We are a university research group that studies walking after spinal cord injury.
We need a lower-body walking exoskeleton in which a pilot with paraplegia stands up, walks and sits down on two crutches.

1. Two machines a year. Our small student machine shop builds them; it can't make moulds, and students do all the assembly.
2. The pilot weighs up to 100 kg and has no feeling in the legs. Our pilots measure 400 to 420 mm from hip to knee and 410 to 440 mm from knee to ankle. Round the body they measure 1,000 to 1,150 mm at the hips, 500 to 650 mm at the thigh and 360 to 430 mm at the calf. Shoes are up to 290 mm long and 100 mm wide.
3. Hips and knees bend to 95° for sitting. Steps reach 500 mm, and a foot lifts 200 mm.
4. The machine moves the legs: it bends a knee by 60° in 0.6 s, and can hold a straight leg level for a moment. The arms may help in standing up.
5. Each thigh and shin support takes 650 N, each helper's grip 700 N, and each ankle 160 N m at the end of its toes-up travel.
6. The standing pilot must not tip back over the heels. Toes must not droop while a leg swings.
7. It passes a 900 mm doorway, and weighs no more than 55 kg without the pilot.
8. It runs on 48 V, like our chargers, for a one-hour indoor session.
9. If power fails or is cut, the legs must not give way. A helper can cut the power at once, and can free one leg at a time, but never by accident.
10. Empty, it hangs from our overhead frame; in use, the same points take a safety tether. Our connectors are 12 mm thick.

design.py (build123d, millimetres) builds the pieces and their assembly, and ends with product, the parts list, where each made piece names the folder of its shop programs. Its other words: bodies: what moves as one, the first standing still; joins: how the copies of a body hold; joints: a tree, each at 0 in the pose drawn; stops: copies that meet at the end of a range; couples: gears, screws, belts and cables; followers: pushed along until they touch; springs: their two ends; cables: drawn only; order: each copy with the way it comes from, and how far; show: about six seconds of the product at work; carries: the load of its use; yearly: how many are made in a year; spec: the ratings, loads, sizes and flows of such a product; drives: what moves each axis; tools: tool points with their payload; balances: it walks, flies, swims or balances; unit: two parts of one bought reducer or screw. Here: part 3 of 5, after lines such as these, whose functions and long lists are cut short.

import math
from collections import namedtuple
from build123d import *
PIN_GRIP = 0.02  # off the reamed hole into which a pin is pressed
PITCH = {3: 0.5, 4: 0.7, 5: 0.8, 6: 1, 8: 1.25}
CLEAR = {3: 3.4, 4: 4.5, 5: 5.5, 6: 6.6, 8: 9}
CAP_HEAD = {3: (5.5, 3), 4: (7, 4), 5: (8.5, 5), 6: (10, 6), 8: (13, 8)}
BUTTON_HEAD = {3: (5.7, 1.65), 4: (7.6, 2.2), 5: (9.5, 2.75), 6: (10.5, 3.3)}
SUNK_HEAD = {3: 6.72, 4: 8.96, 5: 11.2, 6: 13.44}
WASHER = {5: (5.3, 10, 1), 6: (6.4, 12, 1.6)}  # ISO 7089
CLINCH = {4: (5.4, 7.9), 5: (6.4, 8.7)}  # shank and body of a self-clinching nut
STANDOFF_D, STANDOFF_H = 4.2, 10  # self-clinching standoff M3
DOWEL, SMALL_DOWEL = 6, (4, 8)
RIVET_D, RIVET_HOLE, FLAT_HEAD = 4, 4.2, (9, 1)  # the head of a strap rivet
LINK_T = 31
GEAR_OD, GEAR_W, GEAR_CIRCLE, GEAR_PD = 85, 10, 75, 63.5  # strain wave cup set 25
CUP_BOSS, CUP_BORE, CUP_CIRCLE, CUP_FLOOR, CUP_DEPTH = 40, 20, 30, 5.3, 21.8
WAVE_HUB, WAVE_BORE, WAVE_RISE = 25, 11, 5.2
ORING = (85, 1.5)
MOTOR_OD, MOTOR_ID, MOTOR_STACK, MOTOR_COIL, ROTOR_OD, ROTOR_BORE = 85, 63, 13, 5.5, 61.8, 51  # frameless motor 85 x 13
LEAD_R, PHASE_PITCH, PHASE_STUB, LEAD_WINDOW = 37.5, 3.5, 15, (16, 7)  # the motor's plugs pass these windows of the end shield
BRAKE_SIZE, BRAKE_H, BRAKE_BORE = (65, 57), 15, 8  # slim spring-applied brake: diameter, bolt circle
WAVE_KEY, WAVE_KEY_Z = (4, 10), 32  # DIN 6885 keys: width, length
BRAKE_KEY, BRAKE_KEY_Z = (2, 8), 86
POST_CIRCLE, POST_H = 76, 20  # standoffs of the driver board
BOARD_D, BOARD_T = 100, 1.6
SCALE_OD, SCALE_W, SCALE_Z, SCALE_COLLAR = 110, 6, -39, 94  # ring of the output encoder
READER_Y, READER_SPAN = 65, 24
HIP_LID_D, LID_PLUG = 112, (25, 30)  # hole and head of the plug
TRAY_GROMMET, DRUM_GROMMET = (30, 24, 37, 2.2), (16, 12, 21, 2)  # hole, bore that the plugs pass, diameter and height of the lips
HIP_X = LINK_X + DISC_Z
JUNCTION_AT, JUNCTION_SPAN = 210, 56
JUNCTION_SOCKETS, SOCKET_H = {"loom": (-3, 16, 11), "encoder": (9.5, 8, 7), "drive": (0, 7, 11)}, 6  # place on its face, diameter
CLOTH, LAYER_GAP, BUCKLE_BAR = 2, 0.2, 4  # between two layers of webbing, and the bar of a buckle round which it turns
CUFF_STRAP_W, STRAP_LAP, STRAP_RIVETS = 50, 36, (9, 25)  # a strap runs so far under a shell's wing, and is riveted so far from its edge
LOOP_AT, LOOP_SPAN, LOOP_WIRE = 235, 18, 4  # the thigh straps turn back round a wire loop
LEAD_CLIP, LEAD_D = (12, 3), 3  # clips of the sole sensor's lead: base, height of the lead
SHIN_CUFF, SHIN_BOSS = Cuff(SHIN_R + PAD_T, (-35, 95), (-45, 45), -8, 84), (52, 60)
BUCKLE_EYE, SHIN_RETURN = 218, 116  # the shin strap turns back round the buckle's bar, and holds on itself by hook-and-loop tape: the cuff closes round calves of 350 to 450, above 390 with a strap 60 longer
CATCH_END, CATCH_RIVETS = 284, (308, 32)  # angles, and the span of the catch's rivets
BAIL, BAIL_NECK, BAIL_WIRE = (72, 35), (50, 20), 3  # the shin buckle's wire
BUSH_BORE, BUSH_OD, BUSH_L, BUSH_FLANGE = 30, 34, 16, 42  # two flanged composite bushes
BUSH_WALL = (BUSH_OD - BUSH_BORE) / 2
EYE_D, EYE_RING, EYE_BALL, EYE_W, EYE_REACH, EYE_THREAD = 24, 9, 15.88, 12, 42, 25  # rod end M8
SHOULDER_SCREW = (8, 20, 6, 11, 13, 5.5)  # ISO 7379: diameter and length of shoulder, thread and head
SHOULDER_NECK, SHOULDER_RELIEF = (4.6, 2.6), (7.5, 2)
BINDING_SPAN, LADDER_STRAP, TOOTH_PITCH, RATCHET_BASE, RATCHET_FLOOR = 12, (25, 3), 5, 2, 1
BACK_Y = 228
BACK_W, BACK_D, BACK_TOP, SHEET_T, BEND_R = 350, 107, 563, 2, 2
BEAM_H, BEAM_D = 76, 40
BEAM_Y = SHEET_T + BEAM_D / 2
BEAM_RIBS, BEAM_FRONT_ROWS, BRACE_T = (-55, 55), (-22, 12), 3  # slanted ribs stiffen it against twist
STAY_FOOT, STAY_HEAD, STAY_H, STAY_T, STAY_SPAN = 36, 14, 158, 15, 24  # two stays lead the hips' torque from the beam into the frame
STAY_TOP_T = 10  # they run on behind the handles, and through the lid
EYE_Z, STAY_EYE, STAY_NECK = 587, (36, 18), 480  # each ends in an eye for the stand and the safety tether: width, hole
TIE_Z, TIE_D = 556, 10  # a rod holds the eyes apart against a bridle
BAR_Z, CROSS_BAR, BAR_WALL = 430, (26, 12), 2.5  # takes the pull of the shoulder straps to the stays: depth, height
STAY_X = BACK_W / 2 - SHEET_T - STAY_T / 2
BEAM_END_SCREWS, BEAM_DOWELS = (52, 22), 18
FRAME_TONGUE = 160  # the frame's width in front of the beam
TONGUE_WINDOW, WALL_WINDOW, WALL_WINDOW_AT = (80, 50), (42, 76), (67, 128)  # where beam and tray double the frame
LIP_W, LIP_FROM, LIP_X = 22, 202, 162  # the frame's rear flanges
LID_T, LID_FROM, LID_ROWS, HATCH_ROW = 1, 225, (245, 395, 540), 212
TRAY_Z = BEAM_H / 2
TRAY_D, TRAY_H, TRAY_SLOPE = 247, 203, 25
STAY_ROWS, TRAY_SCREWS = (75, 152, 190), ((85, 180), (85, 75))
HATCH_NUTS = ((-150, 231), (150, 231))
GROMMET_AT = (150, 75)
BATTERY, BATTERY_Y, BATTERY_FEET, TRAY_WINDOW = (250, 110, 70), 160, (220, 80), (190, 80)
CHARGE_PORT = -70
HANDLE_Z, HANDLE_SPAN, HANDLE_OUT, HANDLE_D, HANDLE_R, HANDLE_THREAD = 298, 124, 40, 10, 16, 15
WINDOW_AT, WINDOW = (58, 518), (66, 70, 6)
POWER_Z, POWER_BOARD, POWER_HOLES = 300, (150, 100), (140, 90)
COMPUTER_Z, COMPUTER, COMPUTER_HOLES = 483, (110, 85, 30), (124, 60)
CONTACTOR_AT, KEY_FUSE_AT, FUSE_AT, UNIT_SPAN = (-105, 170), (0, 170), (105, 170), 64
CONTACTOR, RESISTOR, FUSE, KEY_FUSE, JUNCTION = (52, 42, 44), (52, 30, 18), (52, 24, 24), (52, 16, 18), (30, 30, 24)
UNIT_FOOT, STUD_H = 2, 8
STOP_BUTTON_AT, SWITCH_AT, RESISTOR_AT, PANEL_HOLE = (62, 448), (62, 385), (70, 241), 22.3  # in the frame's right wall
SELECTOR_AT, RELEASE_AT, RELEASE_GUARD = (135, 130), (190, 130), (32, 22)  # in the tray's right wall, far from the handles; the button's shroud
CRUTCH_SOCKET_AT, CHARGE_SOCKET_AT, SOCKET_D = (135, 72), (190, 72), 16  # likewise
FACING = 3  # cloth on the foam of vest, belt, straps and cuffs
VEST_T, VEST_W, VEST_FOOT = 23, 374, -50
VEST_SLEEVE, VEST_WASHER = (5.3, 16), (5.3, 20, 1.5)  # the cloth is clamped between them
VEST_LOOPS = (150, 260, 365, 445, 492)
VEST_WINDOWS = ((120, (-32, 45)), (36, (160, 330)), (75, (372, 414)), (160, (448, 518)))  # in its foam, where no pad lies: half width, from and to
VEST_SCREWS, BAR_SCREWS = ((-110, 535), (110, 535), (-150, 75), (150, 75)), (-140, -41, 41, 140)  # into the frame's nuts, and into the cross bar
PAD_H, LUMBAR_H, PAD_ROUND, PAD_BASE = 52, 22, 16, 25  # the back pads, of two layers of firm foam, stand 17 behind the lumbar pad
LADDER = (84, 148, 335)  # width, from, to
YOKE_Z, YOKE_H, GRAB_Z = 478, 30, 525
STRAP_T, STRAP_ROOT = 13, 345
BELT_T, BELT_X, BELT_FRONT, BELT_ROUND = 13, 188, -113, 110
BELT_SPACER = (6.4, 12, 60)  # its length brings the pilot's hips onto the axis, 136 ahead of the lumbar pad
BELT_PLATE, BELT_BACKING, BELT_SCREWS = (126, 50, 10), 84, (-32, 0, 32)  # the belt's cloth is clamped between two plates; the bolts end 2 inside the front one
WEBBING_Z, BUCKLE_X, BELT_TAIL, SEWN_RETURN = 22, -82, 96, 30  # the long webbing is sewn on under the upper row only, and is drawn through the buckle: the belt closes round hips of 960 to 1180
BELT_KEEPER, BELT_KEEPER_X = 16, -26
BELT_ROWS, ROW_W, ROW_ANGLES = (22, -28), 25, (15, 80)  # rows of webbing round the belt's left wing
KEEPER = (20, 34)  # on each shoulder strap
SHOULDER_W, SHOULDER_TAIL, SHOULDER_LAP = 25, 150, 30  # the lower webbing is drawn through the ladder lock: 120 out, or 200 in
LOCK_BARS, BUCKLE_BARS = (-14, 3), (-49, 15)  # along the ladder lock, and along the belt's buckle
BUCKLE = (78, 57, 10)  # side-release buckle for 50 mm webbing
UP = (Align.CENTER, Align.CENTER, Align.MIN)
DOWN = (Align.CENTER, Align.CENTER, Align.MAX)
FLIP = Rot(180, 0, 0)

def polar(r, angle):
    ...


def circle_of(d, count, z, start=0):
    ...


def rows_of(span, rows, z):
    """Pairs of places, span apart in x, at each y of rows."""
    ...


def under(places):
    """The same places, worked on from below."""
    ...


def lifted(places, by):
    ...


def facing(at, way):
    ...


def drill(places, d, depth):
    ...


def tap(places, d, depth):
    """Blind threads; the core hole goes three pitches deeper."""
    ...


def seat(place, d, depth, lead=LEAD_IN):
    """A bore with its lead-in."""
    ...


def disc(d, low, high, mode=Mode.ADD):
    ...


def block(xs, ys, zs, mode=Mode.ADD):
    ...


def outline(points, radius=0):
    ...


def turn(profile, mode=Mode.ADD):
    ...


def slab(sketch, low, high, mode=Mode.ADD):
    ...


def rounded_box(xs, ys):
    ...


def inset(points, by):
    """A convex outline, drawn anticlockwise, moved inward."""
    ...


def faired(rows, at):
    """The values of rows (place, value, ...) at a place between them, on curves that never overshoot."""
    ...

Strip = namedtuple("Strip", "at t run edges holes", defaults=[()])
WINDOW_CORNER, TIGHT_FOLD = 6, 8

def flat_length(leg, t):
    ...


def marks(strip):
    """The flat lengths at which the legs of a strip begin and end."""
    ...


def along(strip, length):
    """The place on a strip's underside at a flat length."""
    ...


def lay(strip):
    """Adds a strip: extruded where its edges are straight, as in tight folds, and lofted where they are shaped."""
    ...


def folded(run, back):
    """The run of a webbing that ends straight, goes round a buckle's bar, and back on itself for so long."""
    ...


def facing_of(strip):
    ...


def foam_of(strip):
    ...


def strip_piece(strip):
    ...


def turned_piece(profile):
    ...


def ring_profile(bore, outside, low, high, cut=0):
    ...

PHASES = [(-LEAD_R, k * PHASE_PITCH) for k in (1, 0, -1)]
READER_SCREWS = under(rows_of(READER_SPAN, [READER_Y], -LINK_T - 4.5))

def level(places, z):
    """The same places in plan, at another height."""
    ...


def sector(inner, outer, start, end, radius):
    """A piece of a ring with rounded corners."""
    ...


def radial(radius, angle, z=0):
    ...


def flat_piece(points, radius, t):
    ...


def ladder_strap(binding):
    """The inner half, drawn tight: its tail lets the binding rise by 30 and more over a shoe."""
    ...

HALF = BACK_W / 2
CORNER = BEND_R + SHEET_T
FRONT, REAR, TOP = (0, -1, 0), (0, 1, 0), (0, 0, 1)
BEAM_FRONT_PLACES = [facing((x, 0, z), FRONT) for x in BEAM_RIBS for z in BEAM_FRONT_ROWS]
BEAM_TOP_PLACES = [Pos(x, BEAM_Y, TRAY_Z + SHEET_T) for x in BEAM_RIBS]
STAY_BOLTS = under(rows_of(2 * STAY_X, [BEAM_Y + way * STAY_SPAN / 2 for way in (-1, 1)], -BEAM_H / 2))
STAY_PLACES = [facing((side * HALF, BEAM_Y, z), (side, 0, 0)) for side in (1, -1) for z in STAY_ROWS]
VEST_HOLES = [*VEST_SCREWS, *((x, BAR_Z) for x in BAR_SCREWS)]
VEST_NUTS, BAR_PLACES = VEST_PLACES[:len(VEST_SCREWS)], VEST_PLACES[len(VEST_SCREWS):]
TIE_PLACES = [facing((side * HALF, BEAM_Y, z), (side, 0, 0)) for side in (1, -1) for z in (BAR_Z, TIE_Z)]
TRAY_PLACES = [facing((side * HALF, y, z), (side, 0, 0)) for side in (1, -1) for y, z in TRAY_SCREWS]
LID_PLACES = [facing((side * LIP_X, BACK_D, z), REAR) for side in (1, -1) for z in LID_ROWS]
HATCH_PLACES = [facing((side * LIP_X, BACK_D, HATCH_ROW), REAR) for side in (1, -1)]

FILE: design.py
HATCH_FOOT_PLACES = under([Pos(x, y, TRAY_Z) for x, y in HATCH_NUTS])
BATTERY_PLACES = under(rows_of(BATTERY_FEET[0], [BATTERY_Y + way * BATTERY_FEET[1] / 2 for way in (-1, 1)], TRAY_Z))
HANDLE_ROWS = (HANDLE_Z - HANDLE_SPAN / 2, HANDLE_Z + HANDLE_SPAN / 2)
HANDLE_PLACES = [facing((side * (HALF - SHEET_T), BEAM_Y, z), (-side, 0, 0)) for side in (1, -1) for z in HANDLE_ROWS]
WINDOW_HOLES = under([Pos(0, way * (WINDOW[1] / 2 - 6)) for way in (-1, 1)])
WINDOW_PLACES = [facing((side * (HALF - SHEET_T), WINDOW_AT[0], WINDOW_AT[1] + hole.position.Y), (-side, 0, 0)) for side in (1, -1) for hole in WINDOW_HOLES]


def inside(x, z, y=STANDOFF_H):
    """A place on the standoffs of the frame, looking to the rear; its y is up."""
    return Plane((x, y, z), x_dir=(-1, 0, 0), z_dir=REAR).location


def on_wall(y, z):
    """A place on the frame's right wall, looking outward; its y is up."""
    return Plane((-HALF, y, z), x_dir=FRONT, z_dir=(-1, 0, 0)).location


def on_tray(y, z):
    return on_wall(y, z) * Pos(0, 0, SHEET_T)


def corners_of(spans, z=0):
    return rows_of(spans[0], (-spans[1] / 2, spans[1] / 2), z)


POWER_POSTS = [inside(0, POWER_Z) * place for place in corners_of(POWER_HOLES)]
COMPUTER_POSTS = [inside(0, COMPUTER_Z) * place for place in corners_of(COMPUTER_HOLES)]
UNIT_HOLES = rows_of(UNIT_SPAN, [0], 0)
UNIT_POSTS = [inside(*at) * place for at in (CONTACTOR_AT, KEY_FUSE_AT, FUSE_AT) for place in UNIT_HOLES]
RESISTOR_PLACE = on_wall(*RESISTOR_AT) * Pos(0, 0, -SHEET_T) * Rot(180, 0, 90)  # the wall is its heat sink
RESISTOR_HOLES = [RESISTOR_PLACE * place for place in UNIT_HOLES]
STANDOFFS = [place * Pos(0, 0, -STANDOFF_H) for place in POWER_POSTS + COMPUTER_POSTS + UNIT_POSTS]


def make_pelvis_beam():
    walls, high = [-HIP_X + 16, -STAY_X, *BEAM_RIBS, STAY_X, HIP_X - 16], BEAM_H / 2 - 4
    with BuildPart() as beam:
        block((-HIP_X, HIP_X), (SHEET_T, SHEET_T + BEAM_D), (-BEAM_H / 2, BEAM_H / 2))
        with BuildSketch(Plane.XZ.offset(-SHEET_T - BEAM_D)) as bays:
            for k, (a, b) in enumerate(zip(walls, walls[1:])):
                with Locations(((a + b) / 2, 0)):
                    Rectangle(b - a - 13, 2 * high)
                    if b - a > BEAM_H:
                        Rectangle(math.hypot(b - a - 13, 2 * high), BRACE_T, rotation=(-1) ** k * math.degrees(math.atan2(2 * high, b - a - 13)), mode=Mode.SUBTRACT)
            fillet(bays.vertices(), 5.5)
        extrude(amount=BEAM_D - 3, mode=Mode.SUBTRACT)
        with BuildSketch(Plane.XZ.offset(-SHEET_T - BEAM_D)):  # between the threads in its ends
            with Locations(*rows_of(2 * (HIP_X - 26), [0], 0)):
                RectangleRounded(24, BEAM_END_SCREWS[0] - 20, 5.5)
        extrude(amount=BEAM_D - 3, mode=Mode.SUBTRACT)
        drill(STAY_BOLTS, CLEAR[6], BEAM_H)
        drill(lifted(BEAM_FRONT_PLACES, -SHEET_T), CLEAR[6], BEAM_D)
        tap(lifted(BEAM_TOP_PLACES, -SHEET_T), 6, 12)
        for side in (-1, 1):
            end = Plane((side * HIP_X, BEAM_Y, 0), x_dir=TOP, z_dir=(side, 0, 0)).location
            tap([end * place for place in corners_of(BEAM_END_SCREWS)], 8, 17)
            drill([end * place for place in rows_of(BEAM_DOWELS, [0], 0)], DOWEL - PIN_GRIP, 10.5)
    return beam.part


def make_back_stay():
    foot, (eye, hole) = TRAY_Z + SHEET_T, STAY_EYE
    edge = [(STAY_FOOT / 2, foot), (STAY_FOOT / 2, STAY_ROWS[0]), (STAY_HEAD / 2, foot + STAY_H), (STAY_HEAD / 2, STAY_NECK), (eye / 2, BACK_TOP), (eye / 2, EYE_Z)]
    with BuildPart() as stay:
        with BuildSketch() as flank:
            add(outline(edge + [(-x, z) for x, z in edge[::-1]]))
            fillet(flank.vertices().filter_by(lambda v: round(v.Y) in (foot + STAY_H, STAY_NECK)), 30)
            with Locations((0, EYE_Z)):
                Circle(eye / 2)
        slab(flank.sketch, -STAY_T, 0)
        block((-STAY_FOOT, STAY_FOOT), (foot + STAY_H + 7, EYE_Z + eye), (-STAY_T, -STAY_TOP_T), Mode.SUBTRACT)
        for face in (Pos(0, EYE_Z), Pos(0, EYE_Z, -STAY_TOP_T) * FLIP):
            seat(face, hole, STAY_TOP_T, 1.5)
        slab(outline(rounded_box((-5.6, 5.6), (STAY_ROWS[0] + 8, STAY_ROWS[1] - 8)), 5.5), -STAY_T, -4, Mode.SUBTRACT)
        drill([Pos(0, z) for z in STAY_ROWS], 5, STAY_T)
        drill([Pos(0, z) for z in (*HANDLE_ROWS, BAR_Z, TIE_Z)], CLEAR[5], STAY_T)
        tap([facing((way * STAY_SPAN / 2, foot, -STAY_T / 2), (0, -1, 0)) for way in (-1, 1)], 6, 14)
    return stay.part


BETWEEN_STAYS = 2 * (HALF - SHEET_T - STAY_TOP_T)


def make_cross_bar():
    """Lies behind the frame's front sheet, which it backs under the vest's screws."""
    (depth, height), end = CROSS_BAR, BETWEEN_STAYS / 2
    with BuildPart() as bar:
        block((-end, end), (0, depth), (-height / 2, height / 2))
        for a, b in zip(BAR_SCREWS, BAR_SCREWS[1:]):
            slab(outline(rounded_box((a + 5.5, b - 5.5), (BAR_WALL, depth - BAR_WALL)), 5.5), 2 - height / 2, height / 2, Mode.SUBTRACT)
        tap([facing((x, 0, 0), FRONT) for x in BAR_SCREWS], 5, 13)
        tap([facing((side * end, BEAM_Y - SHEET_T, 0), (side, 0, 0)) for side in (-1, 1)], 5, 10)
    return bar.part


def make_eye_tie():
    with BuildPart() as tie:
        disc(TIE_D, 0, BETWEEN_STAYS)
        tap([Pos(0, 0, BETWEEN_STAYS), FLIP], 5, 10)
    return tie.part


QUARTER = (90, BEND_R)
BACK_FRAME = Strip(Plane((HALF - LIP_W, BACK_D, 0), x_dir=(1, 0, 0), z_dir=FRONT), SHEET_T,
                   [LIP_W - CORNER, QUARTER, BACK_D - 2 * CORNER, QUARTER, BACK_W - 2 * CORNER, QUARTER, BACK_D - 2 * CORNER, QUARTER, LIP_W - CORNER], (-BEAM_H / 2, BACK_TOP))


def make_back_frame():
    with BuildPart() as frame:
        lay(BACK_FRAME)
        for side in (-1, 1):
            block((side * FRAME_TONGUE / 2, side * HALF), (-1, BACK_D), (-BEAM_H, TRAY_Z - 2), Mode.SUBTRACT)
            block((side * (HALF - CORNER - 2), side * (HALF + 1)), (-1, BACK_D), (-BEAM_H, TRAY_Z + 7), Mode.SUBTRACT)  # clear of beam and tray
            with BuildSketch(Plane.YZ.offset(side * HALF)):
                with Locations(WINDOW_AT):
                    RectangleRounded(WINDOW[0] - 16, WINDOW[1] - 24, 4)
                with Locations(WALL_WINDOW_AT):
                    RectangleRounded(*WALL_WINDOW, 8)
            extrude(amount=SHEET_T, both=True, mode=Mode.SUBTRACT)
        with BuildSketch(Plane.XZ):
            RectangleRounded(*TONGUE_WINDOW, 8)
        extrude(amount=-SHEET_T, mode=Mode.SUBTRACT)
        block((-HALF, HALF), (BACK_D - CORNER - 2, BACK_D), (-BEAM_H, LIP_FROM), Mode.SUBTRACT)
        drill(BEAM_FRONT_PLACES, CLEAR[6], SHEET_T)
        drill(STAY_PLACES + TIE_PLACES + BAR_PLACES, CLEAR[5], SHEET_T)
        drill([on_wall(*at) for at in (STOP_BUTTON_AT, SWITCH_AT)], PANEL_HOLE, SHEET_T)
        drill(VEST_NUTS + TRAY_PLACES, CLINCH[5][0], SHEET_T)
        drill(LID_PLACES + HATCH_PLACES, CLINCH[4][0], SHEET_T)
        drill(under(STANDOFFS), STANDOFF_D, SHEET_T)
        drill(HANDLE_PLACES, CLEAR[5], SHEET_T)
        drill(WINDOW_PLACES + RESISTOR_HOLES, CLEAR[3], SHEET_T)
    return frame.part


TRAY_WALL = TRAY_H - TRAY_Z - CORNER
BATTERY_TRAY = Strip(Plane((-HALF - SHEET_T, 0, TRAY_H), x_dir=(0, 0, -1), z_dir=(1, 0, 0)), SHEET_T, [TRAY_WALL, QUARTER, BACK_W - 2 * BEND_R, QUARTER, TRAY_WALL], (SHEET_T + 1, TRAY_D - 3))


def make_battery_tray():
    brow = BACK_D - 4
    with BuildPart() as tray:
        lay(BATTERY_TRAY)
        with BuildSketch(Plane.YZ):
            Polygon((brow, TRAY_H), (TRAY_D, TRAY_H - (TRAY_D - brow) * math.tan(math.radians(TRAY_SLOPE))), (TRAY_D, TRAY_H), align=None)
        extrude(amount=BACK_W, both=True, mode=Mode.SUBTRACT)
        drill([place * Pos(0, 0, SHEET_T) for place in STAY_PLACES + TRAY_PLACES], CLEAR[5], SHEET_T)
        drill(BEAM_TOP_PLACES + level(STAY_BOLTS, TRAY_Z), CLEAR[6], SHEET_T)
        drill(BATTERY_PLACES, CLEAR[5], SHEET_T)
        drill([on_tray(*at) for at in (SELECTOR_AT, RELEASE_AT)], PANEL_HOLE, SHEET_T)
        drill([on_tray(*at) for at in (CRUTCH_SOCKET_AT, CHARGE_SOCKET_AT)], SOCKET_D + 0.2, SHEET_T)
        with BuildSketch(Plane.XY.offset(TRAY_Z)):  # the battery closes it
            with Locations((0, BATTERY_Y)):
                RectangleRounded(*TRAY_WINDOW, 10)
        extrude(amount=SHEET_T, mode=Mode.SUBTRACT)
        drill(HATCH_FOOT_PLACES, CLINCH[4][0], SHEET_T)
        drill(rows_of(2 * GROMMET_AT[0], GROMMET_AT[1:], TRAY_Z + SHEET_T), TRAY_GROMMET[0], SHEET_T)
    return tray.part


BACK_LID = Strip(Plane((0, BACK_D, LID_FROM), x_dir=TOP, z_dir=REAR), LID_T, [BACK_TOP - LID_FROM, (-90, BEND_R), BACK_D - BEND_R], (-HALF, HALF))


def make_back_lid():
    with BuildPart() as lid:
        lay(BACK_LID)
        for side in (-1, 1):  # clear of the stays' eyes
            block((side * (BETWEEN_STAYS / 2 - 0.5), side * HALF), (0, BEAM_Y + STAY_EYE[0] / 2 + 1), (BACK_TOP, EYE_Z), Mode.SUBTRACT)
        drill([place * Pos(0, 0, LID_T) for place in LID_PLACES], CLEAR[4], LID_T)
        with BuildSketch(Plane.XZ.offset(-BACK_D)):  # vents
            with Locations((70, COMPUTER_Z), (-70, POWER_Z)):
                with GridLocations(0, 12, 1, 6):
                    SlotOverall(80, 4)
        extrude(amount=-LID_T, mode=Mode.SUBTRACT)
    return lid.part


def battery_hatch():
    fold, lip = 90 - TRAY_SLOPE, 24
    turned_by, dropped_by = (2 * BEND_R + LID_T) * (1 - math.cos(math.radians(fold))), (2 * BEND_R + LID_T) * math.sin(math.radians(fold))
    slope = (TRAY_D - BACK_D - turned_by) / math.sin(math.radians(fold))
    wall = LID_FROM - 1 - lip - dropped_by - slope * math.cos(math.radians(fold)) - BEND_R - TRAY_Z
    return Strip(Plane((0, BACK_D, LID_FROM - 1), x_dir=(0, 0, -1), z_dir=REAR), LID_T, [lip, (fold, BEND_R), slope, (-fold, BEND_R), wall, (-90, BEND_R), lip], (0.5 - HALF, HALF - 0.5))


def make_battery_hatch():
    with BuildPart() as hatch:
        lay(battery_hatch())
        drill([place * Pos(0, 0, LID_T) for place in HATCH_PLACES + HATCH_FOOT_PLACES], CLEAR[4] + 0.5, LID_T)
    return hatch.part


def make_handle():
    ends = [Pos(0, way * HANDLE_SPAN / 2) for way in (-1, 1)]
    with BuildPart() as handle:
        with BuildLine(Plane.YZ) as bow:
            FilletPolyline((-HANDLE_SPAN / 2, 0), (-HANDLE_SPAN / 2, HANDLE_OUT), (HANDLE_SPAN / 2, HANDLE_OUT), (HANDLE_SPAN / 2, 0), radius=HANDLE_R)
        with BuildSketch():
            with Locations(ends[0]):
                Circle(HANDLE_D / 2)
        sweep(path=bow.line)
        tap(under(ends), 5, HANDLE_THREAD)
    return handle.part


def make_radio_window():
    """Lets the signal of the crutch's control into the metal box."""
    width, height, thick = WINDOW
    with BuildPart() as window:
        slab(outline(rounded_box((-width / 2, width / 2), (-height / 2, height / 2)), 4), 0, thick)
        slab(outline(rounded_box((5 - width / 2, width / 2 - 5), (10 - height / 2, height / 2 - 10)), 3), thick - 2, thick, Mode.SUBTRACT)
        drill(WINDOW_HOLES, 4, thick - 1)
    return window.part


def make_power_board():
    with BuildPart() as board:
        block((-POWER_BOARD[0] / 2, POWER_BOARD[0] / 2), (-POWER_BOARD[1] / 2, POWER_BOARD[1] / 2), (0, BOARD_T))
        drill(corners_of(POWER_HOLES, BOARD_T), 3.2, BOARD_T)
    return board.part


# ---------------------------------------------------------------- harness


def on_vest(x, z, y=-VEST_T):
    """A place on the vest, looking forward; its y is up."""
    return Plane((x, y, z), x_dir=(1, 0, 0), z_dir=FRONT).location

def vest_layer(t, hole, loops=(), windows=()):
    side = [(VEST_W / 2 - 40, VEST_FOOT), (VEST_W / 2, 60), (VEST_W / 2, 510), (VEST_W / 2 - 36, BACK_TOP + 2)]
    with BuildPart() as vest:
        with BuildSketch():
            add(outline(side + [(-x, y) for x, y in side[::-1]], 20))
            for z in loops:
                with Locations(*rows_of(VEST_W, [z], 0)):
                    RectangleRounded(36, 24, 3)
            with Locations(*[(x, z) for x in BEAM_RIBS for z in BEAM_FRONT_ROWS]):
                Circle(BELT_SPACER[1] / 2 + 0.5, mode=Mode.SUBTRACT)
            for half, zs in windows:
                add(outline(rounded_box((-half, half), zs), 10), mode=Mode.SUBTRACT)
            with Locations(*VEST_HOLES):
                Circle(hole / 2, mode=Mode.SUBTRACT)
        extrude(amount=t)
    return vest.part


def make_vest():
    return vest_layer(FACING, CLEAR[5], VEST_LOOPS)


def make_vest_foam():
    return vest_layer(VEST_T - FACING, VEST_SLEEVE[1] + 0.2, windows=VEST_WINDOWS)


def cushion(points, height, less=0, foot=0):
    """A pad's outer body, or what lies less deep inside it."""
    with BuildPart() as pad:
        slab(outline(inset(points, less), PAD_ROUND + 3 - less), foot, height - less)
        fillet(pad.faces().sort_by(Axis.Z)[-1].edges(), PAD_ROUND - less)
    return pad.part


def make_pad_cover(points, height=PAD_H):
    with BuildPart() as cover:
        add(cushion(points, height))
        add(cushion(points, height, CLOTH), mode=Mode.SUBTRACT)
    return cover.part


def make_pad_base(points):
    with BuildPart() as base:
        slab(outline(inset(points, CLOTH + LAYER_GAP), PAD_ROUND + 1), 0, PAD_BASE)
    return base.part


def make_pad_foam(points, height=PAD_H - PAD_BASE):
    with BuildPart() as foam:
        slab(outline(inset(points, PAD_ROUND - 2), 5), 0, height - CLOTH)
    return foam.part


def make_strap_ladder():
    width, start, end = LADDER
    with BuildPart() as ladder:
        with BuildSketch():
            add(outline(rounded_box((-width / 2, width / 2), (start, end)), 6))
            with Locations((0, end - 70)):
                with GridLocations(0, 24, 1, 5):
                    SlotOverall(width - 22, 5, mode=Mode.SUBTRACT)
        extrude(amount=2 * CLOTH)
    return ladder.part


def make_yoke_band():
    return flat_piece(rounded_box((-VEST_W / 2, VEST_W / 2), (-YOKE_H / 2, YOKE_H / 2)), 3, CLOTH)


GRAB_LOOP = Strip(Plane((-60, 0, 0), x_dir=(1, 0, 0), z_dir=TOP), 3, [22.5, (60, 6), 14, (-120, 26), 14, (60, 6), 22.5], (-12.5, 12.5))
STRAP_RUN = [20, (-100, 40), 18, (-38, 190), 86, (-21, 70), 60, (-21, 70), 12, (-90, 80), 60]
LOCK_LEG = 6  # the straight leg on which the ladder lock lies
STRAP_LINE = ((0, 41, 35), (120, 50, 36), (330, 72, 37), (480, 80, 36), (600, 96, 30), (680, 106, 18), (860, 128, 18))  # flat length, middle, half width


def shoulder_strap(side=1):
    return Strip(Plane((0, -VEST_T - STRAP_T, STRAP_ROOT), x_dir=TOP, z_dir=REAR), STRAP_T, STRAP_RUN, [(s, side * x - half, side * x + half) for s, x, half in STRAP_LINE])


WEBBING_RUN = [(leg[0], leg[1] + STRAP_T) if isinstance(leg, tuple) else leg for leg in STRAP_RUN]


def strap_middle(length):
    return faired(STRAP_LINE, length)[0]


def ladder_lock_place(side=1):
    strap = shoulder_strap(side)
    middle = sum(marks(strap)[LOCK_LEG:LOCK_LEG + 2]) / 2
    return along(strap, middle) * Pos(0, side * strap_middle(middle), STRAP_T + CLOTH)


def webbing_to_lock(at, run, back, middles):
    """A shoulder webbing that runs through middles (flat length, y), and turns back round a bar of the ladder lock."""
    webbing = Strip(Plane(at), CLOTH, folded(run, back), ())
    rows = [*middles, (marks(webbing)[-1], middles[-1][1])]
    return webbing._replace(edges=[(s, y - SHOULDER_W / 2, y + SHOULDER_W / 2) for s, y in rows])


def shoulder_webbing(side=1):
    """Is sewn down the outside of the shoulder strap, and round the upper bar of the ladder lock."""
    strap, run = shoulder_strap(side), [*WEBBING_RUN[2:LOCK_LEG], STRAP_RUN[LOCK_LEG] / 2 + LOCK_BARS[0]]
    start, lock_y, length = marks(strap)[2], ladder_lock_place(side).position.X, sum(flat_length(leg, CLOTH) for leg in run)
    middles = [(s, side * strap_middle(start + s)) for s in (0, length / 3, 2 * length / 3)] + [(length - SEWN_RETURN, lock_y)]
    return webbing_to_lock(along(strap, start) * Pos(0, 0, STRAP_T), run, SEWN_RETURN, middles)


def pull_webbing(side=1):
    """Is sewn to the foot of the vest only, and runs under the arm and through the ladder lock; its tail hangs free."""
    strap, ease = shoulder_strap(side), 4
    foot = (along(strap, marks(strap)[-2]) * Pos(0, 0, STRAP_T)).position
    run = [SHOULDER_LAP, (90, ease), -VEST_T - CLOTH - ease - foot.Y, *WEBBING_RUN[-2:LOCK_LEG:-1], STRAP_RUN[LOCK_LEG] / 2 - LOCK_BARS[1]]
    ends = marks(Strip(None, CLOTH, run, ()))
    middles = [(0, STRAP_LINE[-1][1]), (ends[2], STRAP_LINE[-1][1]), *((ends[k], strap_middle(marks(strap)[1 - k])) for k in (3, 4)), (ends[-1], abs(ladder_lock_place(side).position.X))]
    at = Plane((0, -VEST_T, foot.Z - CLOTH - ease - SHOULDER_LAP), x_dir=TOP, z_dir=FRONT).location
    return webbing_to_lock(at, run, SHOULDER_TAIL, [(s, -side * x) for s, x in middles])


BELT_Y = FACING - BELT_SPACER[2]  # the back of its cloth
BELT_SIDE = BACK_Y + BELT_Y - BELT_T - BELT_FRONT - 2 * BELT_ROUND + 5
BELT_RUN = [95, (-90, BELT_ROUND - 5), BELT_SIDE, (-90, BELT_ROUND), 2 * (BELT_X - BELT_ROUND), (-90, BELT_ROUND), BELT_SIDE + 8, (-50, 100)]
BELT = Strip(Plane((BELT_X - BELT_ROUND - 90, BELT_FRONT - BACK_Y, 0), x_dir=(1, 0, 0), z_dir=FRONT), BELT_T, BELT_RUN,
             ((0, -22, 56), (30, -52, 66), (100, -84, 54), (200, -106, 46), (320, -96, 46), (514, -84, 50), (674, -84, 50), (870, -98, 46), (968, -96, 46), (1033, -50, 50)))
BELT_PLATE_Z = sum(BEAM_FRONT_ROWS) / 2
BELT_BOLTS = [Pos(x, z - BELT_PLATE_Z) for x in BEAM_RIBS for z in BEAM_FRONT_ROWS]
BELT_HOLES = [Pos(x, z - BELT_PLATE_Z) for x in BELT_SCREWS for z in BEAM_FRONT_ROWS]


def belt_layer(strip, holes):
    """A layer of the belt with holes (place, length, width) about the middle of its back."""
    middle = sum(marks(strip)[4:6]) / 2
    return strip._replace(holes=[(middle + place.position.X, BELT_PLATE_Z + place.position.Y, *size) for place, *size in holes])


BELT_CLOTH_STRIP = belt_layer(facing_of(BELT), [(place, d, d) for places, d in ((BELT_BOLTS, BELT_SPACER[1] + 0.5), (BELT_HOLES, CLEAR[4])) for place in places])
BELT_FOAM_STRIP = belt_layer(foam_of(BELT), [(Pos(), BELT_PLATE[0] + 2, BELT_PLATE[1] + 2)])
WEBBING_EDGES = (WEBBING_Z - 25, WEBBING_Z + 25)
WEBBING_Y = BELT_FRONT - BELT_T - BACK_Y
BUCKLE_AT = BUCKLE_X + 12  # where plug and socket meet
LONG_WEBBING = Strip(Plane(along(BELT, BELT_RUN[0] + flat_length((ROW_ANGLES[1], BELT_RUN[1][1]), BELT_T)) * Pos(0, 0, BELT_T) * Rot(0, 0, 180)), CLOTH,
                     folded([(-ROW_ANGLES[1], BELT_RUN[1][1] + BELT_T), BELT.at.origin.X + BELT_RUN[0] - BUCKLE_AT - BUCKLE_BARS[1]], BELT_TAIL), [-z for z in WEBBING_EDGES[::-1]])
KEEPER_R = CLOTH + LAYER_GAP / 2
BELT_KEEPER_STRIP = Strip(Plane((0, KEEPER_R, WEBBING_Z + 0.2), x_dir=TOP, z_dir=REAR), CLOTH, [25, (-180, KEEPER_R), 50.4, (-180, KEEPER_R), 25], (-BELT_KEEPER / 2, BELT_KEEPER / 2))
ROW_PLACES = [Pos(*polar(CLOTH, sum(ROW_ANGLES) / 2 - 90), BELT_ROWS[0]), Pos(0, 0, BELT_ROWS[1])]  # the upper row lies on the long webbing
BELT_ROW = Strip(Plane(along(BELT, BELT_RUN[0] + flat_length((ROW_ANGLES[0], BELT_RUN[1][1]), BELT_T)) * Pos(0, 0, BELT_T)), CLOTH,
                 [(ROW_ANGLES[0] - ROW_ANGLES[1], BELT_RUN[1][1] + BELT_T)], (-ROW_W / 2, ROW_W / 2))


def short_webbing():
    """From the right wing of the belt round the buckle's bar, and sewn back on itself."""
    radius, lead = 100 + BELT_T, 30
    start = along(BELT, marks(BELT)[-1] - math.radians(lead) * (100 + BELT_T / 2)) * Pos(0, 0, BELT_T)
    bend = Strip(Plane(start), CLOTH, [(-lead, radius), 4, (-40, 20)], WEBBING_EDGES)
    slant = 4 + (along(bend, marks(bend)[-1]).position.Y - WEBBING_Y) / math.sin(math.radians(40))
    run = [(-lead, radius), slant, (-40, 20)]
    end = along(bend._replace(run=run), sum(flat_length(leg, CLOTH) for leg in run)).position.X
    return bend._replace(run=folded([*run, BUCKLE_AT + BUCKLE_BARS[0] - end], SEWN_RETURN))


def make_grab_loop():
    return strip_piece(GRAB_LOOP)


def make_shoulder_strap(side=1):
    return strip_piece(facing_of(shoulder_strap(side)))


def make_shoulder_foam(side=1):
    return strip_piece(foam_of(shoulder_strap(side)))


def make_shoulder_webbing(side=1):
    return strip_piece(shoulder_webbing(side))


def make_pull_webbing(side=1):
    return strip_piece(pull_webbing(side))


def make_belt():
    return strip_piece(BELT_CLOTH_STRIP)


def make_belt_foam():
    return strip_piece(BELT_FOAM_STRIP)


def make_belt_plate():
    """Lies inside the belt's cloth, and is bolted through the pelvis beam."""
    width, height, thick = BELT_PLATE
    with BuildPart() as plate:
        with BuildSketch():
            RectangleRounded(width, height, WINDOW_CORNER)
            SlotOverall(width - 24, height - 32, mode=Mode.SUBTRACT)
        extrude(amount=thick)
        drill(level(BELT_BOLTS, thick), 6, thick)
        drill(level(BELT_HOLES, thick), 4, thick)
    return plate.part


def make_belt_backing():
    with BuildPart() as backing:
        with BuildSketch():
            RectangleRounded(BELT_BACKING, BELT_PLATE[1], WINDOW_CORNER)
        extrude(amount=SHEET_T)
        drill(level(BELT_HOLES, SHEET_T), CLEAR[4], SHEET_T)
    return backing.part


def make_long_webbing():
    return strip_piece(LONG_WEBBING)


def make_belt_row():
    return strip_piece(BELT_ROW)


def make_belt_keeper():
    return strip_piece(BELT_KEEPER_STRIP)


def make_strap_keeper():
    return flat_piece(rounded_box(*((-size / 2, size / 2) for size in KEEPER)), 2, CLOTH)


def make_short_webbing():
    return strip_piece(short_webbing())


# ---------------------------------------------------------------- standard parts and bought units


def make_screw(name):
    """A socket screw, by its name: ISO4762 M4x20."""
    kind, size = name.split(" M")
    d, length = map(int, size.split("x"))
    shank = [(0, -length), (d / 2, -length, 0.4)]
    if kind == "ISO4026":
        top, shank, head = 0, [(0, -length), (d / 2, -length, PITCH[d])], [(d / 2, 0, PITCH[d] / 2)]
    elif kind == "ISO10642":
        top, head = 0, [(d / 2, (d - SUNK_HEAD[d]) / 2), (SUNK_HEAD[d] / 2, 0)]
    elif kind == "ISO7380":
        across, top = BUTTON_HEAD[d]
        head = [(d / 2, 0), (across / 2, 0), (across / 2, 0.15 * top), (0.45 * across, 0.4 * top), (0.35 * across, 0.75 * top), (0.22 * across, top)]
    else:
        across, top = CAP_HEAD[d]
        head = [(d / 2, 0), (across / 2, 0), (across / 2, top, 0.1 * d)]
    with BuildPart() as screw:
        turn([*shank, *head, (0, top)])
        with BuildSketch(Plane.XY.offset(top)):
            RegularPolygon({"ISO4762": 0.4, "ISO4026": 0.25}.get(kind, 0.31) * d, 6, major_radius=False)
        extrude(amount=-0.35 * d, mode=Mode.SUBTRACT)
    return screw.part


def make_pin(d, length):
    return turned_piece([(0, 0), (d / 2, 0, d / 10), (d / 2, length, d / 10), (0, length)])


def make_ring(bore, outside, low, high):
    return turned_piece(ring_profile(bore, outside, low, high))


def make_clinch_nut(d):
    shank, body = CLINCH[d]
    return turned_piece([(d / 2, -0.9), (shank / 2, -0.9), (shank / 2, 0), (body / 2, 0), (body / 2, 2), (d / 2, 2)])


def make_rivet(grip):
    dome = [(3.5, 0), (3, 1.2), (1.8, 2.1), (0, 2.4)]
    return turned_piece([(RIVET_D / 2, 0), *dome, *[(r, -grip - z) for r, z in dome[::-1]], (RIVET_D / 2, -grip)])


def make_flat_rivet(grip):
    head, high = FLAT_HEAD
    return turned_piece([(0, high), (head / 2, high, 0.4), (head / 2, 0), (RIVET_D / 2, 0), (RIVET_D / 2, -grip), (head / 2, -grip), (head / 2, -grip - high, 0.4), (0, -grip - high)])


def make_shoulder_screw():
    d, length, thread_d, thread_l, across, head = SHOULDER_SCREW
    (neck, neck_l), (relief, relief_l), top = SHOULDER_NECK, SHOULDER_RELIEF, length + head
    with BuildPart() as screw:
        turn([(0, -thread_l), (thread_d / 2, -thread_l, 0.6), (thread_d / 2, -neck_l), (neck / 2, -neck_l), (neck / 2, 0), (d / 2, 0, 0.25), (d / 2, length - relief_l),
              (relief / 2, length - relief_l), (relief / 2, length), (across / 2, length), (across / 2, top, 0.5), (0, top)])
        with BuildSketch(Plane.XY.offset(top)):
            RegularPolygon(2, 6, major_radius=False)
        extrude(amount=-3.3, mode=Mode.SUBTRACT)
    return screw.part


def make_nut(d, flats, height, collar=0):
    """Plain, or with the collar of its nylon insert."""
    with BuildPart() as nut:
        with BuildSketch():
            RegularPolygon(flats / 2, 6, major_radius=False)
        extrude(amount=height)
        if collar:
            turn([(0, height), (flats / 2 - 0.4, height), (flats / 2 - 0.4, height + collar, 0.9), (0, height + collar)])
        disc(d, 0, height + collar, Mode.SUBTRACT)
    return nut.part


def make_flanged_bush():
    low = BUSH_WALL - BUSH_L
    return turned_piece([(BUSH_BORE / 2, low), (BUSH_OD / 2, low, 0.4), (BUSH_OD / 2, 0), (BUSH_FLANGE / 2, 0), (BUSH_FLANGE / 2, BUSH_WALL), (BUSH_BORE / 2, BUSH_WALL, 1.6)])


def make_board_post():
    with BuildPart() as post:
        with BuildSketch():
            RegularPolygon(2.75, 6, major_radius=False, rotation=30)
        extrude(amount=POST_H)
        disc(3, -6, 0)
        disc(3, POST_H - 6, POST_H, Mode.SUBTRACT)
    return post.part


def make_key(width, length):
    with BuildPart() as key:
        with BuildSketch():
            SlotOverall(length, width)
        extrude(amount=width)
    return key.part


def make_oring():
    with BuildPart() as ring:
        Torus((ORING[0] + ORING[1]) / 2, ORING[1] / 2)
    return ring.part


def make_wave_spring():
    """Preloads the rotor's bearings; drawn at its working height."""
    rims = [Edge.make_spline([(*polar(d / 2, a), 0.35 + 0.35 * math.cos(math.radians(3 * a))) for a in range(0, 360, 10)], periodic=True) for d in (19.5, 23.6)]
    with BuildPart() as washer:
        extrude(Face.make_surface_from_curves(*rims), amount=0.3, dir=(0, 0, 1))
    return washer.part


def make_ball_ring(size, parting, outer):
    bore, outside, width = size
    return turned_piece(ring_profile(parting + 0.5, outside, 0, width, 0.3) if outer else ring_profile(bore, parting, 0, width, 0.3))


def make_roller_ring(size, pitch, roller, outer):
    bore, outside, width = size
    p, h, c = pitch / 2, 0.7 * roller, width / 2
    if outer:
        return turned_piece([(p + 0.25, 0), (outside / 2, 0, width / 20), (outside / 2, width, width / 20), (p + 0.25, width), (p + 0.25, c + h), (p + 0.25 + h, c), (p + 0.25, c - h)])
    return turned_piece([(bore / 2, 0, width / 20), (p - 0.25, 0), (p - 0.25, c - h), (p, c - h), (p + h, c), (p, c + h), (p - 0.25, c + h), (p - 0.25, width), (bore / 2, width, width / 20)])


def make_lip_seal(size):
    bore, outside, width = size
    case = [(0.93, 0), (1, 0.1), (1, 0.9), (0.93, 1), (0.76, 1), (0.72, 0.95), (0.72, 0.28)]
    lip = [(0.3, 0.28), (0.25, 0.42), (0.4, 0.6), (0.4, 0.74), (0.36, 0.88), (0.3, 0.95), (0.23, 0.95), (0, 0.72), (0.2, 0.28), (0.22, 0)]
    return turned_piece([(bore / 2 + a * (outside - bore) / 2, b * width) for a, b in case] + [(bore / 2 + a * width, b * width) for a, b in lip])


def make_circular_spline():
    with BuildPart() as ring:
        turn([(GEAR_PD / 2 + 0.06, 0), (GEAR_OD / 2, 0, 0.8), (GEAR_OD / 2, GEAR_W, 0.8), (GEAR_PD / 2 + 0.06, GEAR_W)])
        drill(circle_of(GEAR_CIRCLE, 12, GEAR_W), CLEAR[4], GEAR_W)
    return ring.part


def make_flexspline():
    r, t, low, boss = GEAR_PD / 2 - 0.22, 0.76, -CUP_DEPTH, CUP_BOSS / 2
    with BuildPart() as cup:
        turn([(CUP_BORE / 2, low), (boss, low), (boss, low + t / 2), (r - 4 * t, low + t / 2), (r - t / 2, low + 4 * t), (r - t / 2, -t), (r, 0), (r, GEAR_W), (r - 1.5 * t, GEAR_W),
              (r - 1.5 * t, low + 4.5 * t), (r - 4.5 * t, low + 1.5 * t), (boss, low + 1.5 * t), (boss, low + CUP_FLOOR), (CUP_BORE / 2, low + CUP_FLOOR)])
        drill(circle_of(CUP_CIRCLE, 8, low + CUP_FLOOR), CLEAR[4], CUP_FLOOR)
    return cup.part


def make_wave_generator():
    track, top = 0.41 * GEAR_PD, GEAR_W - 0.3
    with BuildPart() as plug:
        turn([(WAVE_BORE / 2, 0), (0.475 * GEAR_PD, 0), (0.475 * GEAR_PD, top), (track + 1.8, top), (track + 1.8, GEAR_W / 2), (track - 1.8, GEAR_W / 2), (track - 1.8, top),
              (WAVE_HUB / 2, top), (WAVE_HUB / 2, GEAR_W + WAVE_RISE), (WAVE_BORE / 2, GEAR_W + WAVE_RISE)])
        with Locations(*circle_of(2 * track, 23, GEAR_W / 2)):
            Sphere(2.2)
        block((-WAVE_KEY[0] / 2, WAVE_KEY[0] / 2), (0, WAVE_BORE / 2 + 1.8), (0, GEAR_W + WAVE_RISE), Mode.SUBTRACT)
    return plug.part


def make_stator_stack():
    with BuildPart() as stack:
        turn(ring_profile(MOTOR_ID, MOTOR_OD, 0, MOTOR_STACK))
        with PolarLocations(MOTOR_ID / 2, 18):
            Box(2.4, 1.2, MOTOR_STACK, align=UP, mode=Mode.SUBTRACT)
    return stack.part


def make_stator_windings():
    inner, outer = MOTOR_ID / 2 + 1.3, MOTOR_OD / 2 - 2.2
    with BuildPart() as windings:
        for foot, end in ((0, -MOTOR_COIL), (MOTOR_STACK, MOTOR_STACK + MOTOR_COIL)):
            turn([(inner, foot), (outer, foot), (outer, end, 1.6), (inner, end, 1.6)])
            with Locations((0, 0, end)):
                with PolarLocations(LEAD_R, 18):
                    Box(10, 1, 1.5 * MOTOR_COIL, mode=Mode.SUBTRACT)
    return windings.part


def make_stator_leads():
    top = MOTOR_STACK + MOTOR_COIL
    with BuildPart() as leads:
        turn(ring_profile(MOTOR_ID + 0.8, 2 * LEAD_R + 4, top, top + 1.2))  # the Hall sensors' board
        block((-MOTOR_OD, 0), (-MOTOR_OD, MOTOR_OD), (top, top + 2), Mode.SUBTRACT)
        block((LEAD_R - 0.6, LEAD_R + 0.6), (-3.4, 3.4), (top, top + 2.5))
        with Locations(*[Rot(0, 0, angle) * Pos(MOTOR_ID / 2 + 0.65, 0, MOTOR_STACK + 0.2) for angle in (-12, 0, 12)]):
            Box(1, 2.8, MOTOR_COIL + 0.8, align=UP)
        with Locations(*[Pos(*at, top) for at in PHASES]):
            Cylinder(1, PHASE_STUB, align=UP)
    return leads.part


def make_rotor_ring():
    with BuildPart() as rotor:
        turn(ring_profile(ROTOR_BORE, ROTOR_OD, -2, MOTOR_STACK + 2))
        with Locations((0, 0, -2)):
            with PolarLocations(ROTOR_OD / 2, 20):
                Box(6, 0.5, MOTOR_STACK + 4, align=UP, mode=Mode.SUBTRACT)
    return rotor.part


def make_brake_body(size, screw_places):
    d, room = size[0], size[1] / 2 - 3.5
    with BuildPart() as body:
        turn([(8, 0), (d / 2, 0), (d / 2, BRAKE_H, 0.8), (8, BRAKE_H), (8, 4.6), (room, 4.6), (room, 2), (8, 2)])
        drill(level(screw_places, BRAKE_H), CLEAR[3], BRAKE_H)
    return body.part


def make_brake_disc(size):
    rim = size[1] / 2 - 4
    with BuildPart() as lining:
        turn([(BRAKE_BORE / 2, 1), (7, 1), (7, 2.1), (rim, 2.1), (rim, 4.5), (7, 4.5), (7, 11), (BRAKE_BORE / 2, 11)])
        block((-BRAKE_KEY[0] / 2, BRAKE_KEY[0] / 2), (0, BRAKE_BORE / 2 + 1), (0, BRAKE_H), Mode.SUBTRACT)
    return lining.part


def make_encoder_reader():
    with BuildPart() as reader:
        slab(outline(rounded_box((-READER_SPAN / 2 - 4, READER_SPAN / 2 + 4), (SCALE_OD / 2 + 0.3, READER_Y + 5)), 2), SCALE_Z - 1, -LINK_T)
        drill(READER_SCREWS, CLEAR[3], 5)
        drill(under(READER_SCREWS), 6, 5)
    return reader.part


def make_flanged_unit(size, holes, hole, studs=0):
    """A bought box on a foot with screw holes, and with its terminal studs."""
    length, width, height = size
    xs, ys = ([(place.position.X, place.position.Y)[k] for place in holes] for k in (0, 1))
    with BuildPart() as unit:
        slab(outline(rounded_box((-length / 2, length / 2), (-width / 2, width / 2)), 3), 0, height)
        slab(outline(rounded_box((min(xs) - 5, max(xs) + 5), (min(ys) - 5, max(ys) + 5)), 3), 0, UNIT_FOOT)
        drill(level(holes, UNIT_FOOT), hole, UNIT_FOOT)
        if studs:
            with Locations(*rows_of(length / 2, [0], height)):
                Cylinder(studs / 2, STUD_H, align=UP)
    return unit.part


JUNCTION_HOLES = [Pos(0, way * JUNCTION_SPAN / 2) for way in (-1, 1)]


def junction_socket(name):
    """Where a socket of the junction stands, on its half toward the hip."""
    a, b, d = JUNCTION_SOCKETS[name]
    return Pos(a, -b, JUNCTION[2]) if name == "drive" else facing((a, -JUNCTION[1] / 2, b), FRONT)


def make_junction():
    with BuildPart() as junction:
        add(make_flanged_unit(JUNCTION, JUNCTION_HOLES, CLEAR[4]))
        for name, (a, b, d) in JUNCTION_SOCKETS.items():
            with Locations(junction_socket(name), Rot(0, 0, 180) * junction_socket(name)):
                Cylinder(d / 2, SOCKET_H, align=UP)
    return junction.part


def make_battery():
    length, width, height = BATTERY
    with BuildPart() as pack:
        slab(outline(rounded_box((-length / 2, length / 2), (-width / 2, width / 2)), 8), 0, height)
        fillet(pack.faces().sort_by(Axis.Z)[-1].edges(), 4)
        block((-20, 20), (4 - width / 2, 22 - width / 2), (height - 4, height + STUD_H))  # its keyed socket
        with Locations((CHARGE_PORT, 13 - width / 2, height)):
            Cylinder(6, STUD_H, align=UP)
        drill(under(corners_of(BATTERY_FEET)), 5, 10)
    return pack.part


def make_button_body():
    return turned_piece([(0, -13), (11, -13), (11, 0), (14.75, 0), (14.75, 11, 1.2), (0, 11)])


def make_shrouded_body():
    """The cap lies deep in its shroud, where only a finger tip reaches it."""
    rim, height = RELEASE_GUARD[0] / 2, RELEASE_GUARD[1]
    return turned_piece([(0, -13), (11, -13), (11, 0), (rim, 0), (rim, height, 1), (11.5, height, 1), (11.5, 11), (0, 11)])


def make_mushroom():
    with BuildPart() as head:
        turn([(0, 11), (10, 11), (10, 20), (20, 24), (20, 39), (0, 39)])
        fillet(head.edges().sort_by(Axis.Z)[-1], 7)
    return head.part


def make_push_cap():
    return turned_piece([(0, 11), (10, 11), (10, 12.5, 0.5), (0, 12.5)])


def make_panel_socket():
    """A round socket with a key, and the thread of its plug's ring."""
    with BuildPart() as socket:
        turn([(0, -7.5), (SOCKET_D / 2, -7.5), (SOCKET_D / 2, 0), (9.5, 0), (9.5, 2.5), (SOCKET_D / 2, 2.5), (SOCKET_D / 2, 11.5, 0.5), (6.3, 11.5), (6.3, 2.5), (0, 2.5)])
        block((-0.8, 0.8), (5.2, 7), (2.5, 10))
    return socket.part


def make_panel_nut():
    with BuildPart() as nut:
        turn(ring_profile(22, 29, -SHEET_T - 6, -SHEET_T))
        drill(circle_of(29, 12, 0), 2.9, 10)
    return nut.part


def make_contact_block(width, deep):
    with BuildPart() as contacts:
        slab(outline(rounded_box((-15, 15), (-15, 15)), 2), -19, -13)
        block((-width / 2, width / 2), (-19, 19), (-deep, -19))
        drill(under(corners_of((width - 9, 28), -deep)), 5.5, 1)
    return contacts.part


def make_switch_key():
    with BuildPart() as key:
        disc(19, 11, 12)
        block((-1, 1), (-4, 4), (12, 24))
        with BuildSketch(Plane.YZ):
            with Locations((0, 32)):
                RectangleRounded(24, 20, 7)
        extrude(amount=1, both=True)
    return key.part


def make_grommet(size, panel):
    (hole, bore, rim), lip = (d / 2 for d in size[:3]), size[3]
    return turned_piece([(bore, lip), (rim, lip, 0.3 * lip), (rim, 0), (hole, 0), (hole, -panel), (rim, -panel), (rim, -panel - lip, 0.3 * lip), (bore, -panel - lip)])


def make_washer(d):
    return make_ring(*WASHER[d][:2], 0, WASHER[d][2])


def make_lid_plug():
    hole, head = LID_PLUG
    with BuildPart() as plug:
        turn([(0, 0), (hole / 2 - 1.3, 0), (hole / 2 - 1.3, -9.5), (hole / 2 - 0.55, -9.5), (hole / 2 + 0.45, -3.8), (hole / 2 - 0.05, -2), (hole / 2 - 0.05, 0), (head / 2, 0), (head / 2, 1.2), (0, 1.5)])
        with Locations((0, 0, -0.8)):
            with PolarLocations(hole / 2, 6):
                Box(6, 2.3, 9, align=DOWN, mode=Mode.SUBTRACT)
    return plug.part


def make_rod_end_body():
    with BuildPart() as body:
        Cylinder(EYE_D / 2, EYE_RING, rotation=(90, 0, 0))
        chamfer(body.edges().filter_by(GeomType.CIRCLE), 1)
        turn([(0, -EYE_REACH), (4, -EYE_REACH, 0.9), (4, EYE_THREAD - EYE_REACH), (4.4, -13), (4.4, -10), (0, -10)])
        Sphere(EYE_BALL / 2 + 0.03, mode=Mode.SUBTRACT)
    return body.part


def make_rod_end_ball():
    with BuildPart() as ball:
        Sphere(EYE_BALL / 2)
        Box(EYE_BALL, EYE_W, EYE_BALL, mode=Mode.INTERSECT)
        Cylinder(4, EYE_W, rotation=(90, 0, 0), mode=Mode.SUBTRACT)
    return ball.part


def make_buckle_socket():
    length, width, thick = BUCKLE
    with BuildPart() as socket:
        with BuildSketch():
            add(outline(rounded_box((-51, 0), (-width / 2, width / 2)), 5))
            with GridLocations(0, 1.24 * width, 1, 2):
                with Locations((-22, 0)):
                    Ellipse(12, 15, mode=Mode.SUBTRACT)
        extrude(amount=thick)
        block((-38, 0), (-24, 24), (1.8, thick - 1.8), Mode.SUBTRACT)
        block((-34, -9), (-width, width), (1.8, thick - 1.8), Mode.SUBTRACT)
        block((-51, -41.4), (-25.5, 25.5), (0, thick), Mode.SUBTRACT)
        webbing_bars(BUCKLE_BARS[:1], 52)
    return socket.part


def make_buckle_plug():
    length, width, thick = BUCKLE
    with BuildPart() as plug:
        slab(outline(rounded_box((0.1, length - 51), (-width / 2, width / 2)), 4), 0, thick)
        for way in (-1, 1):
            prong = ((1, 18.6), (1, 23.7), (-9.2, 23.7), (-9.2, width / 2), (-23, 26.5), (-37, 14), (-37, 10), (-23, 18.6))
            slab(outline([(x, way * y) for x, y in prong]), 2, thick - 2)
        block((-30, 1), (-3.4, 3.4), (2, thick - 2))
        block((7.8, BUCKLE_BARS[1] + 7), (-25.5, 25.5), (0, thick), Mode.SUBTRACT)
        block((7.8, length), (-25.5, 25.5), (0, CLOTH + LAYER_GAP), Mode.SUBTRACT)  # its lip pinches the tail
        webbing_bars(BUCKLE_BARS[1:], 52)
    return plug.part


def webbing_bars(xs, width):
    with Locations(*[(x, 0, BUCKLE_BAR / 2) for x in xs]):
        Cylinder(BUCKLE_BAR / 2, width, rotation=(90, 0, 0))


def make_adjuster(strap):
    """A ladder lock for webbing of that width: its lip pinches the tail on the loaded run."""
    half, lip = strap / 2 + 0.5, LOCK_BARS[1] + 7
    with BuildPart() as lock:
        slab(outline(rounded_box((-20, 20), (-half - 3.5, half + 3.5)), 3), 0, 7)
        chamfer(lock.faces().sort_by(Axis.Z)[-1].edges(), 1.5)
        block((-20, lip), (-half, half), (0, 7), Mode.SUBTRACT)
        block((lip, 20), (-half, half), (0, CLOTH + LAYER_GAP), Mode.SUBTRACT)
        webbing_bars(LOCK_BARS, 2 * half + 1)
    return lock.part


def cuff_fitting(radius, thick, shape):
    """A fitting of that outline, curved to lie on the front of a cuff."""
    with BuildPart() as fitting:
        extrude(Plane.XZ * shape, 2 * radius)
        turn(ring_profile(2 * radius, 2 * (radius + thick), -50, 50), Mode.INTERSECT)
    return fitting.part


SHIN_FRONT = SHIN_CUFF.radius + CLOTH
CATCH_PLACES = [radial(SHIN_FRONT + CLOTH, CATCH_RIVETS[0], way * CATCH_RIVETS[1] / 2) for way in (-1, 1)]


def make_cuff_buckle():
    """The base with the strap's eye, and the closed lever with the screw that sets its length."""
    (length, width), half = (size - 2 * BAIL_WIRE - 0.2 for size in BAIL), CUFF_STRAP_W / 2 + 3.5
    body = cuff_fitting(SHIN_FRONT, 6.5, SlotOverall(length, width))
    recess = cuff_fitting(SHIN_FRONT + CLOTH, 6.5, SlotOverall(length - 12, width - 12))
    screw = cuff_fitting(SHIN_FRONT + 1, 4.5, Pos(length / 4, 0) * Rectangle(length / 2 - 8, 4))
    knuckles = cuff_fitting(SHIN_FRONT, 6.5, Pos(-length / 5, 0) * Rectangle(8, BAIL[1] + 3))
    eyes = cuff_fitting(SHIN_FRONT + CLOTH - 0.1, BAIL_WIRE + 0.2, SlotOverall(BAIL[0] + 0.2, BAIL[1] + 0.2))
    with BuildPart() as buckle:
        add(knuckles)
        add(eyes, mode=Mode.SUBTRACT)
        add(body)
        add(recess, mode=Mode.SUBTRACT)
        add(screw)
        slab(sector(SHIN_FRONT, SHIN_FRONT + CLOTH - 0.2, BUCKLE_EYE + 6, BUCKLE_EYE + 13, 0.5), -half, half)
        slab(sector(SHIN_FRONT, SHIN_FRONT + CLOTH - 0.2, BUCKLE_EYE + 8, BUCKLE_EYE + 27, 0.5), -width / 3, width / 3)
        for zs in ((-half, 3 - half), (half - 3, half)):
            slab(sector(SHIN_FRONT - 0.5, SHIN_FRONT + LOOP_WIRE + 0.5, BUCKLE_EYE - 2.5, BUCKLE_EYE + 13, 2), *zs)
        with Locations(polar(SHIN_FRONT + LOOP_WIRE / 2, BUCKLE_EYE)):
            Cylinder(LOOP_WIRE / 2, 2 * half - 2)
    return buckle.part


def make_buckle_bail():
    (length, width), (reach, neck) = BAIL, BAIL_NECK
    with BuildSketch() as face:
        for less, mode in ((0, Mode.ADD), (2 * BAIL_WIRE, Mode.SUBTRACT)):
            SlotOverall(length - less, width - less, mode=mode)
            with Locations((reach / 2, 0)):
                RectangleRounded(reach - less, neck - less, BAIL_WIRE + 0.5 - less / 2, mode=mode)
    return cuff_fitting(SHIN_FRONT + CLOTH, BAIL_WIRE, face.sketch)


def make_buckle_catch():
    hook = BAIL_NECK[0] - BAIL_WIRE
    plate = cuff_fitting(SHIN_FRONT, CLOTH, Pos(hook - 5, 0) * RectangleRounded(16, CATCH_RIVETS[1] + 12, 4))
    tooth = cuff_fitting(SHIN_FRONT + 1, 5, Pos(hook - 2.5, 0) * Rectangle(5, BAIL_NECK[1] - 2 * BAIL_WIRE - 1.2))
    with BuildPart() as catch:
        add([plate, tooth])
        drill(lifted(CATCH_PLACES, 0.5), RIVET_HOLE, CLOTH + 1)
    return catch.part


def make_strap_loop():
    with BuildPart() as loop:
        with BuildLine() as wire:
            add(outline(rounded_box((-LOOP_SPAN / 2, LOOP_SPAN / 2), (-CUFF_STRAP_W / 2 - 4.5, CUFF_STRAP_W / 2 + 4.5)), 4).wire())
        with BuildSketch(Plane.XZ):
            with Locations((LOOP_SPAN / 2, 0)):
                Circle(LOOP_WIRE / 2)
        sweep(path=wire.line)
    return loop.part


def make_ratchet():
    """The ladder runs over its base, along x, and under its pawl."""
    inner, roof = LADDER_STRAP[0] / 2 + 0.25, RATCHET_BASE + LADDER_STRAP[1]
    with BuildPart() as ratchet:
        with BuildSketch(Plane.XZ):
            Polygon((-14, 0), (14, 0), (14, 9), (26, 13), (25, 16), (2, 15), (-14, 10), align=None)
        extrude(amount=inner + 2, both=True)
        with BuildSketch(Plane.XZ):
            Polygon((-15, RATCHET_BASE), (27, RATCHET_BASE), (27, 13.5), (2, 12.5), (-6, roof), (-15, roof), align=None)
        extrude(amount=inner, both=True, mode=Mode.SUBTRACT)
        drill([Pos(0, 0, 20)], FLAT_HEAD[0] + 0.5, 20 - RATCHET_FLOOR)
        drill([Pos(0, 0, RATCHET_BASE)], RIVET_HOLE, RATCHET_BASE)
    return ratchet.part


def make_ladder(binding):
    strap = ladder_strap(binding)
    with BuildPart() as ladder:
        add(strip_piece(strap))
        with Locations(*[along(strap, s) * Pos(0, 0, strap.t) * Rot(0, -15, 0) for s in range(round(marks(strap)[2]), round(marks(strap)[-1]) - 8, TOOTH_PITCH)]):
            Box(TOOTH_PITCH - 1, LADDER_STRAP[0] - 6, 1.2, mode=Mode.SUBTRACT)
    return ladder.part


def make_lead_clip():
    base, height = LEAD_CLIP
    with BuildPart() as clip:
        slab(outline(rounded_box((-base / 2, base / 2), (-base / 2, base / 2)), 2), 0, 1.2)
        with Locations((0, 0, height)):
            Cylinder(LEAD_D / 2 + 1.1, base / 2, rotation=(90, 0, 0))
            Cylinder(LEAD_D / 2, base / 2, rotation=(90, 0, 0), mode=Mode.SUBTRACT)
            Box(LEAD_D - 1, base / 2, LEAD_D, align=UP, mode=Mode.SUBTRACT)
    return clip.part
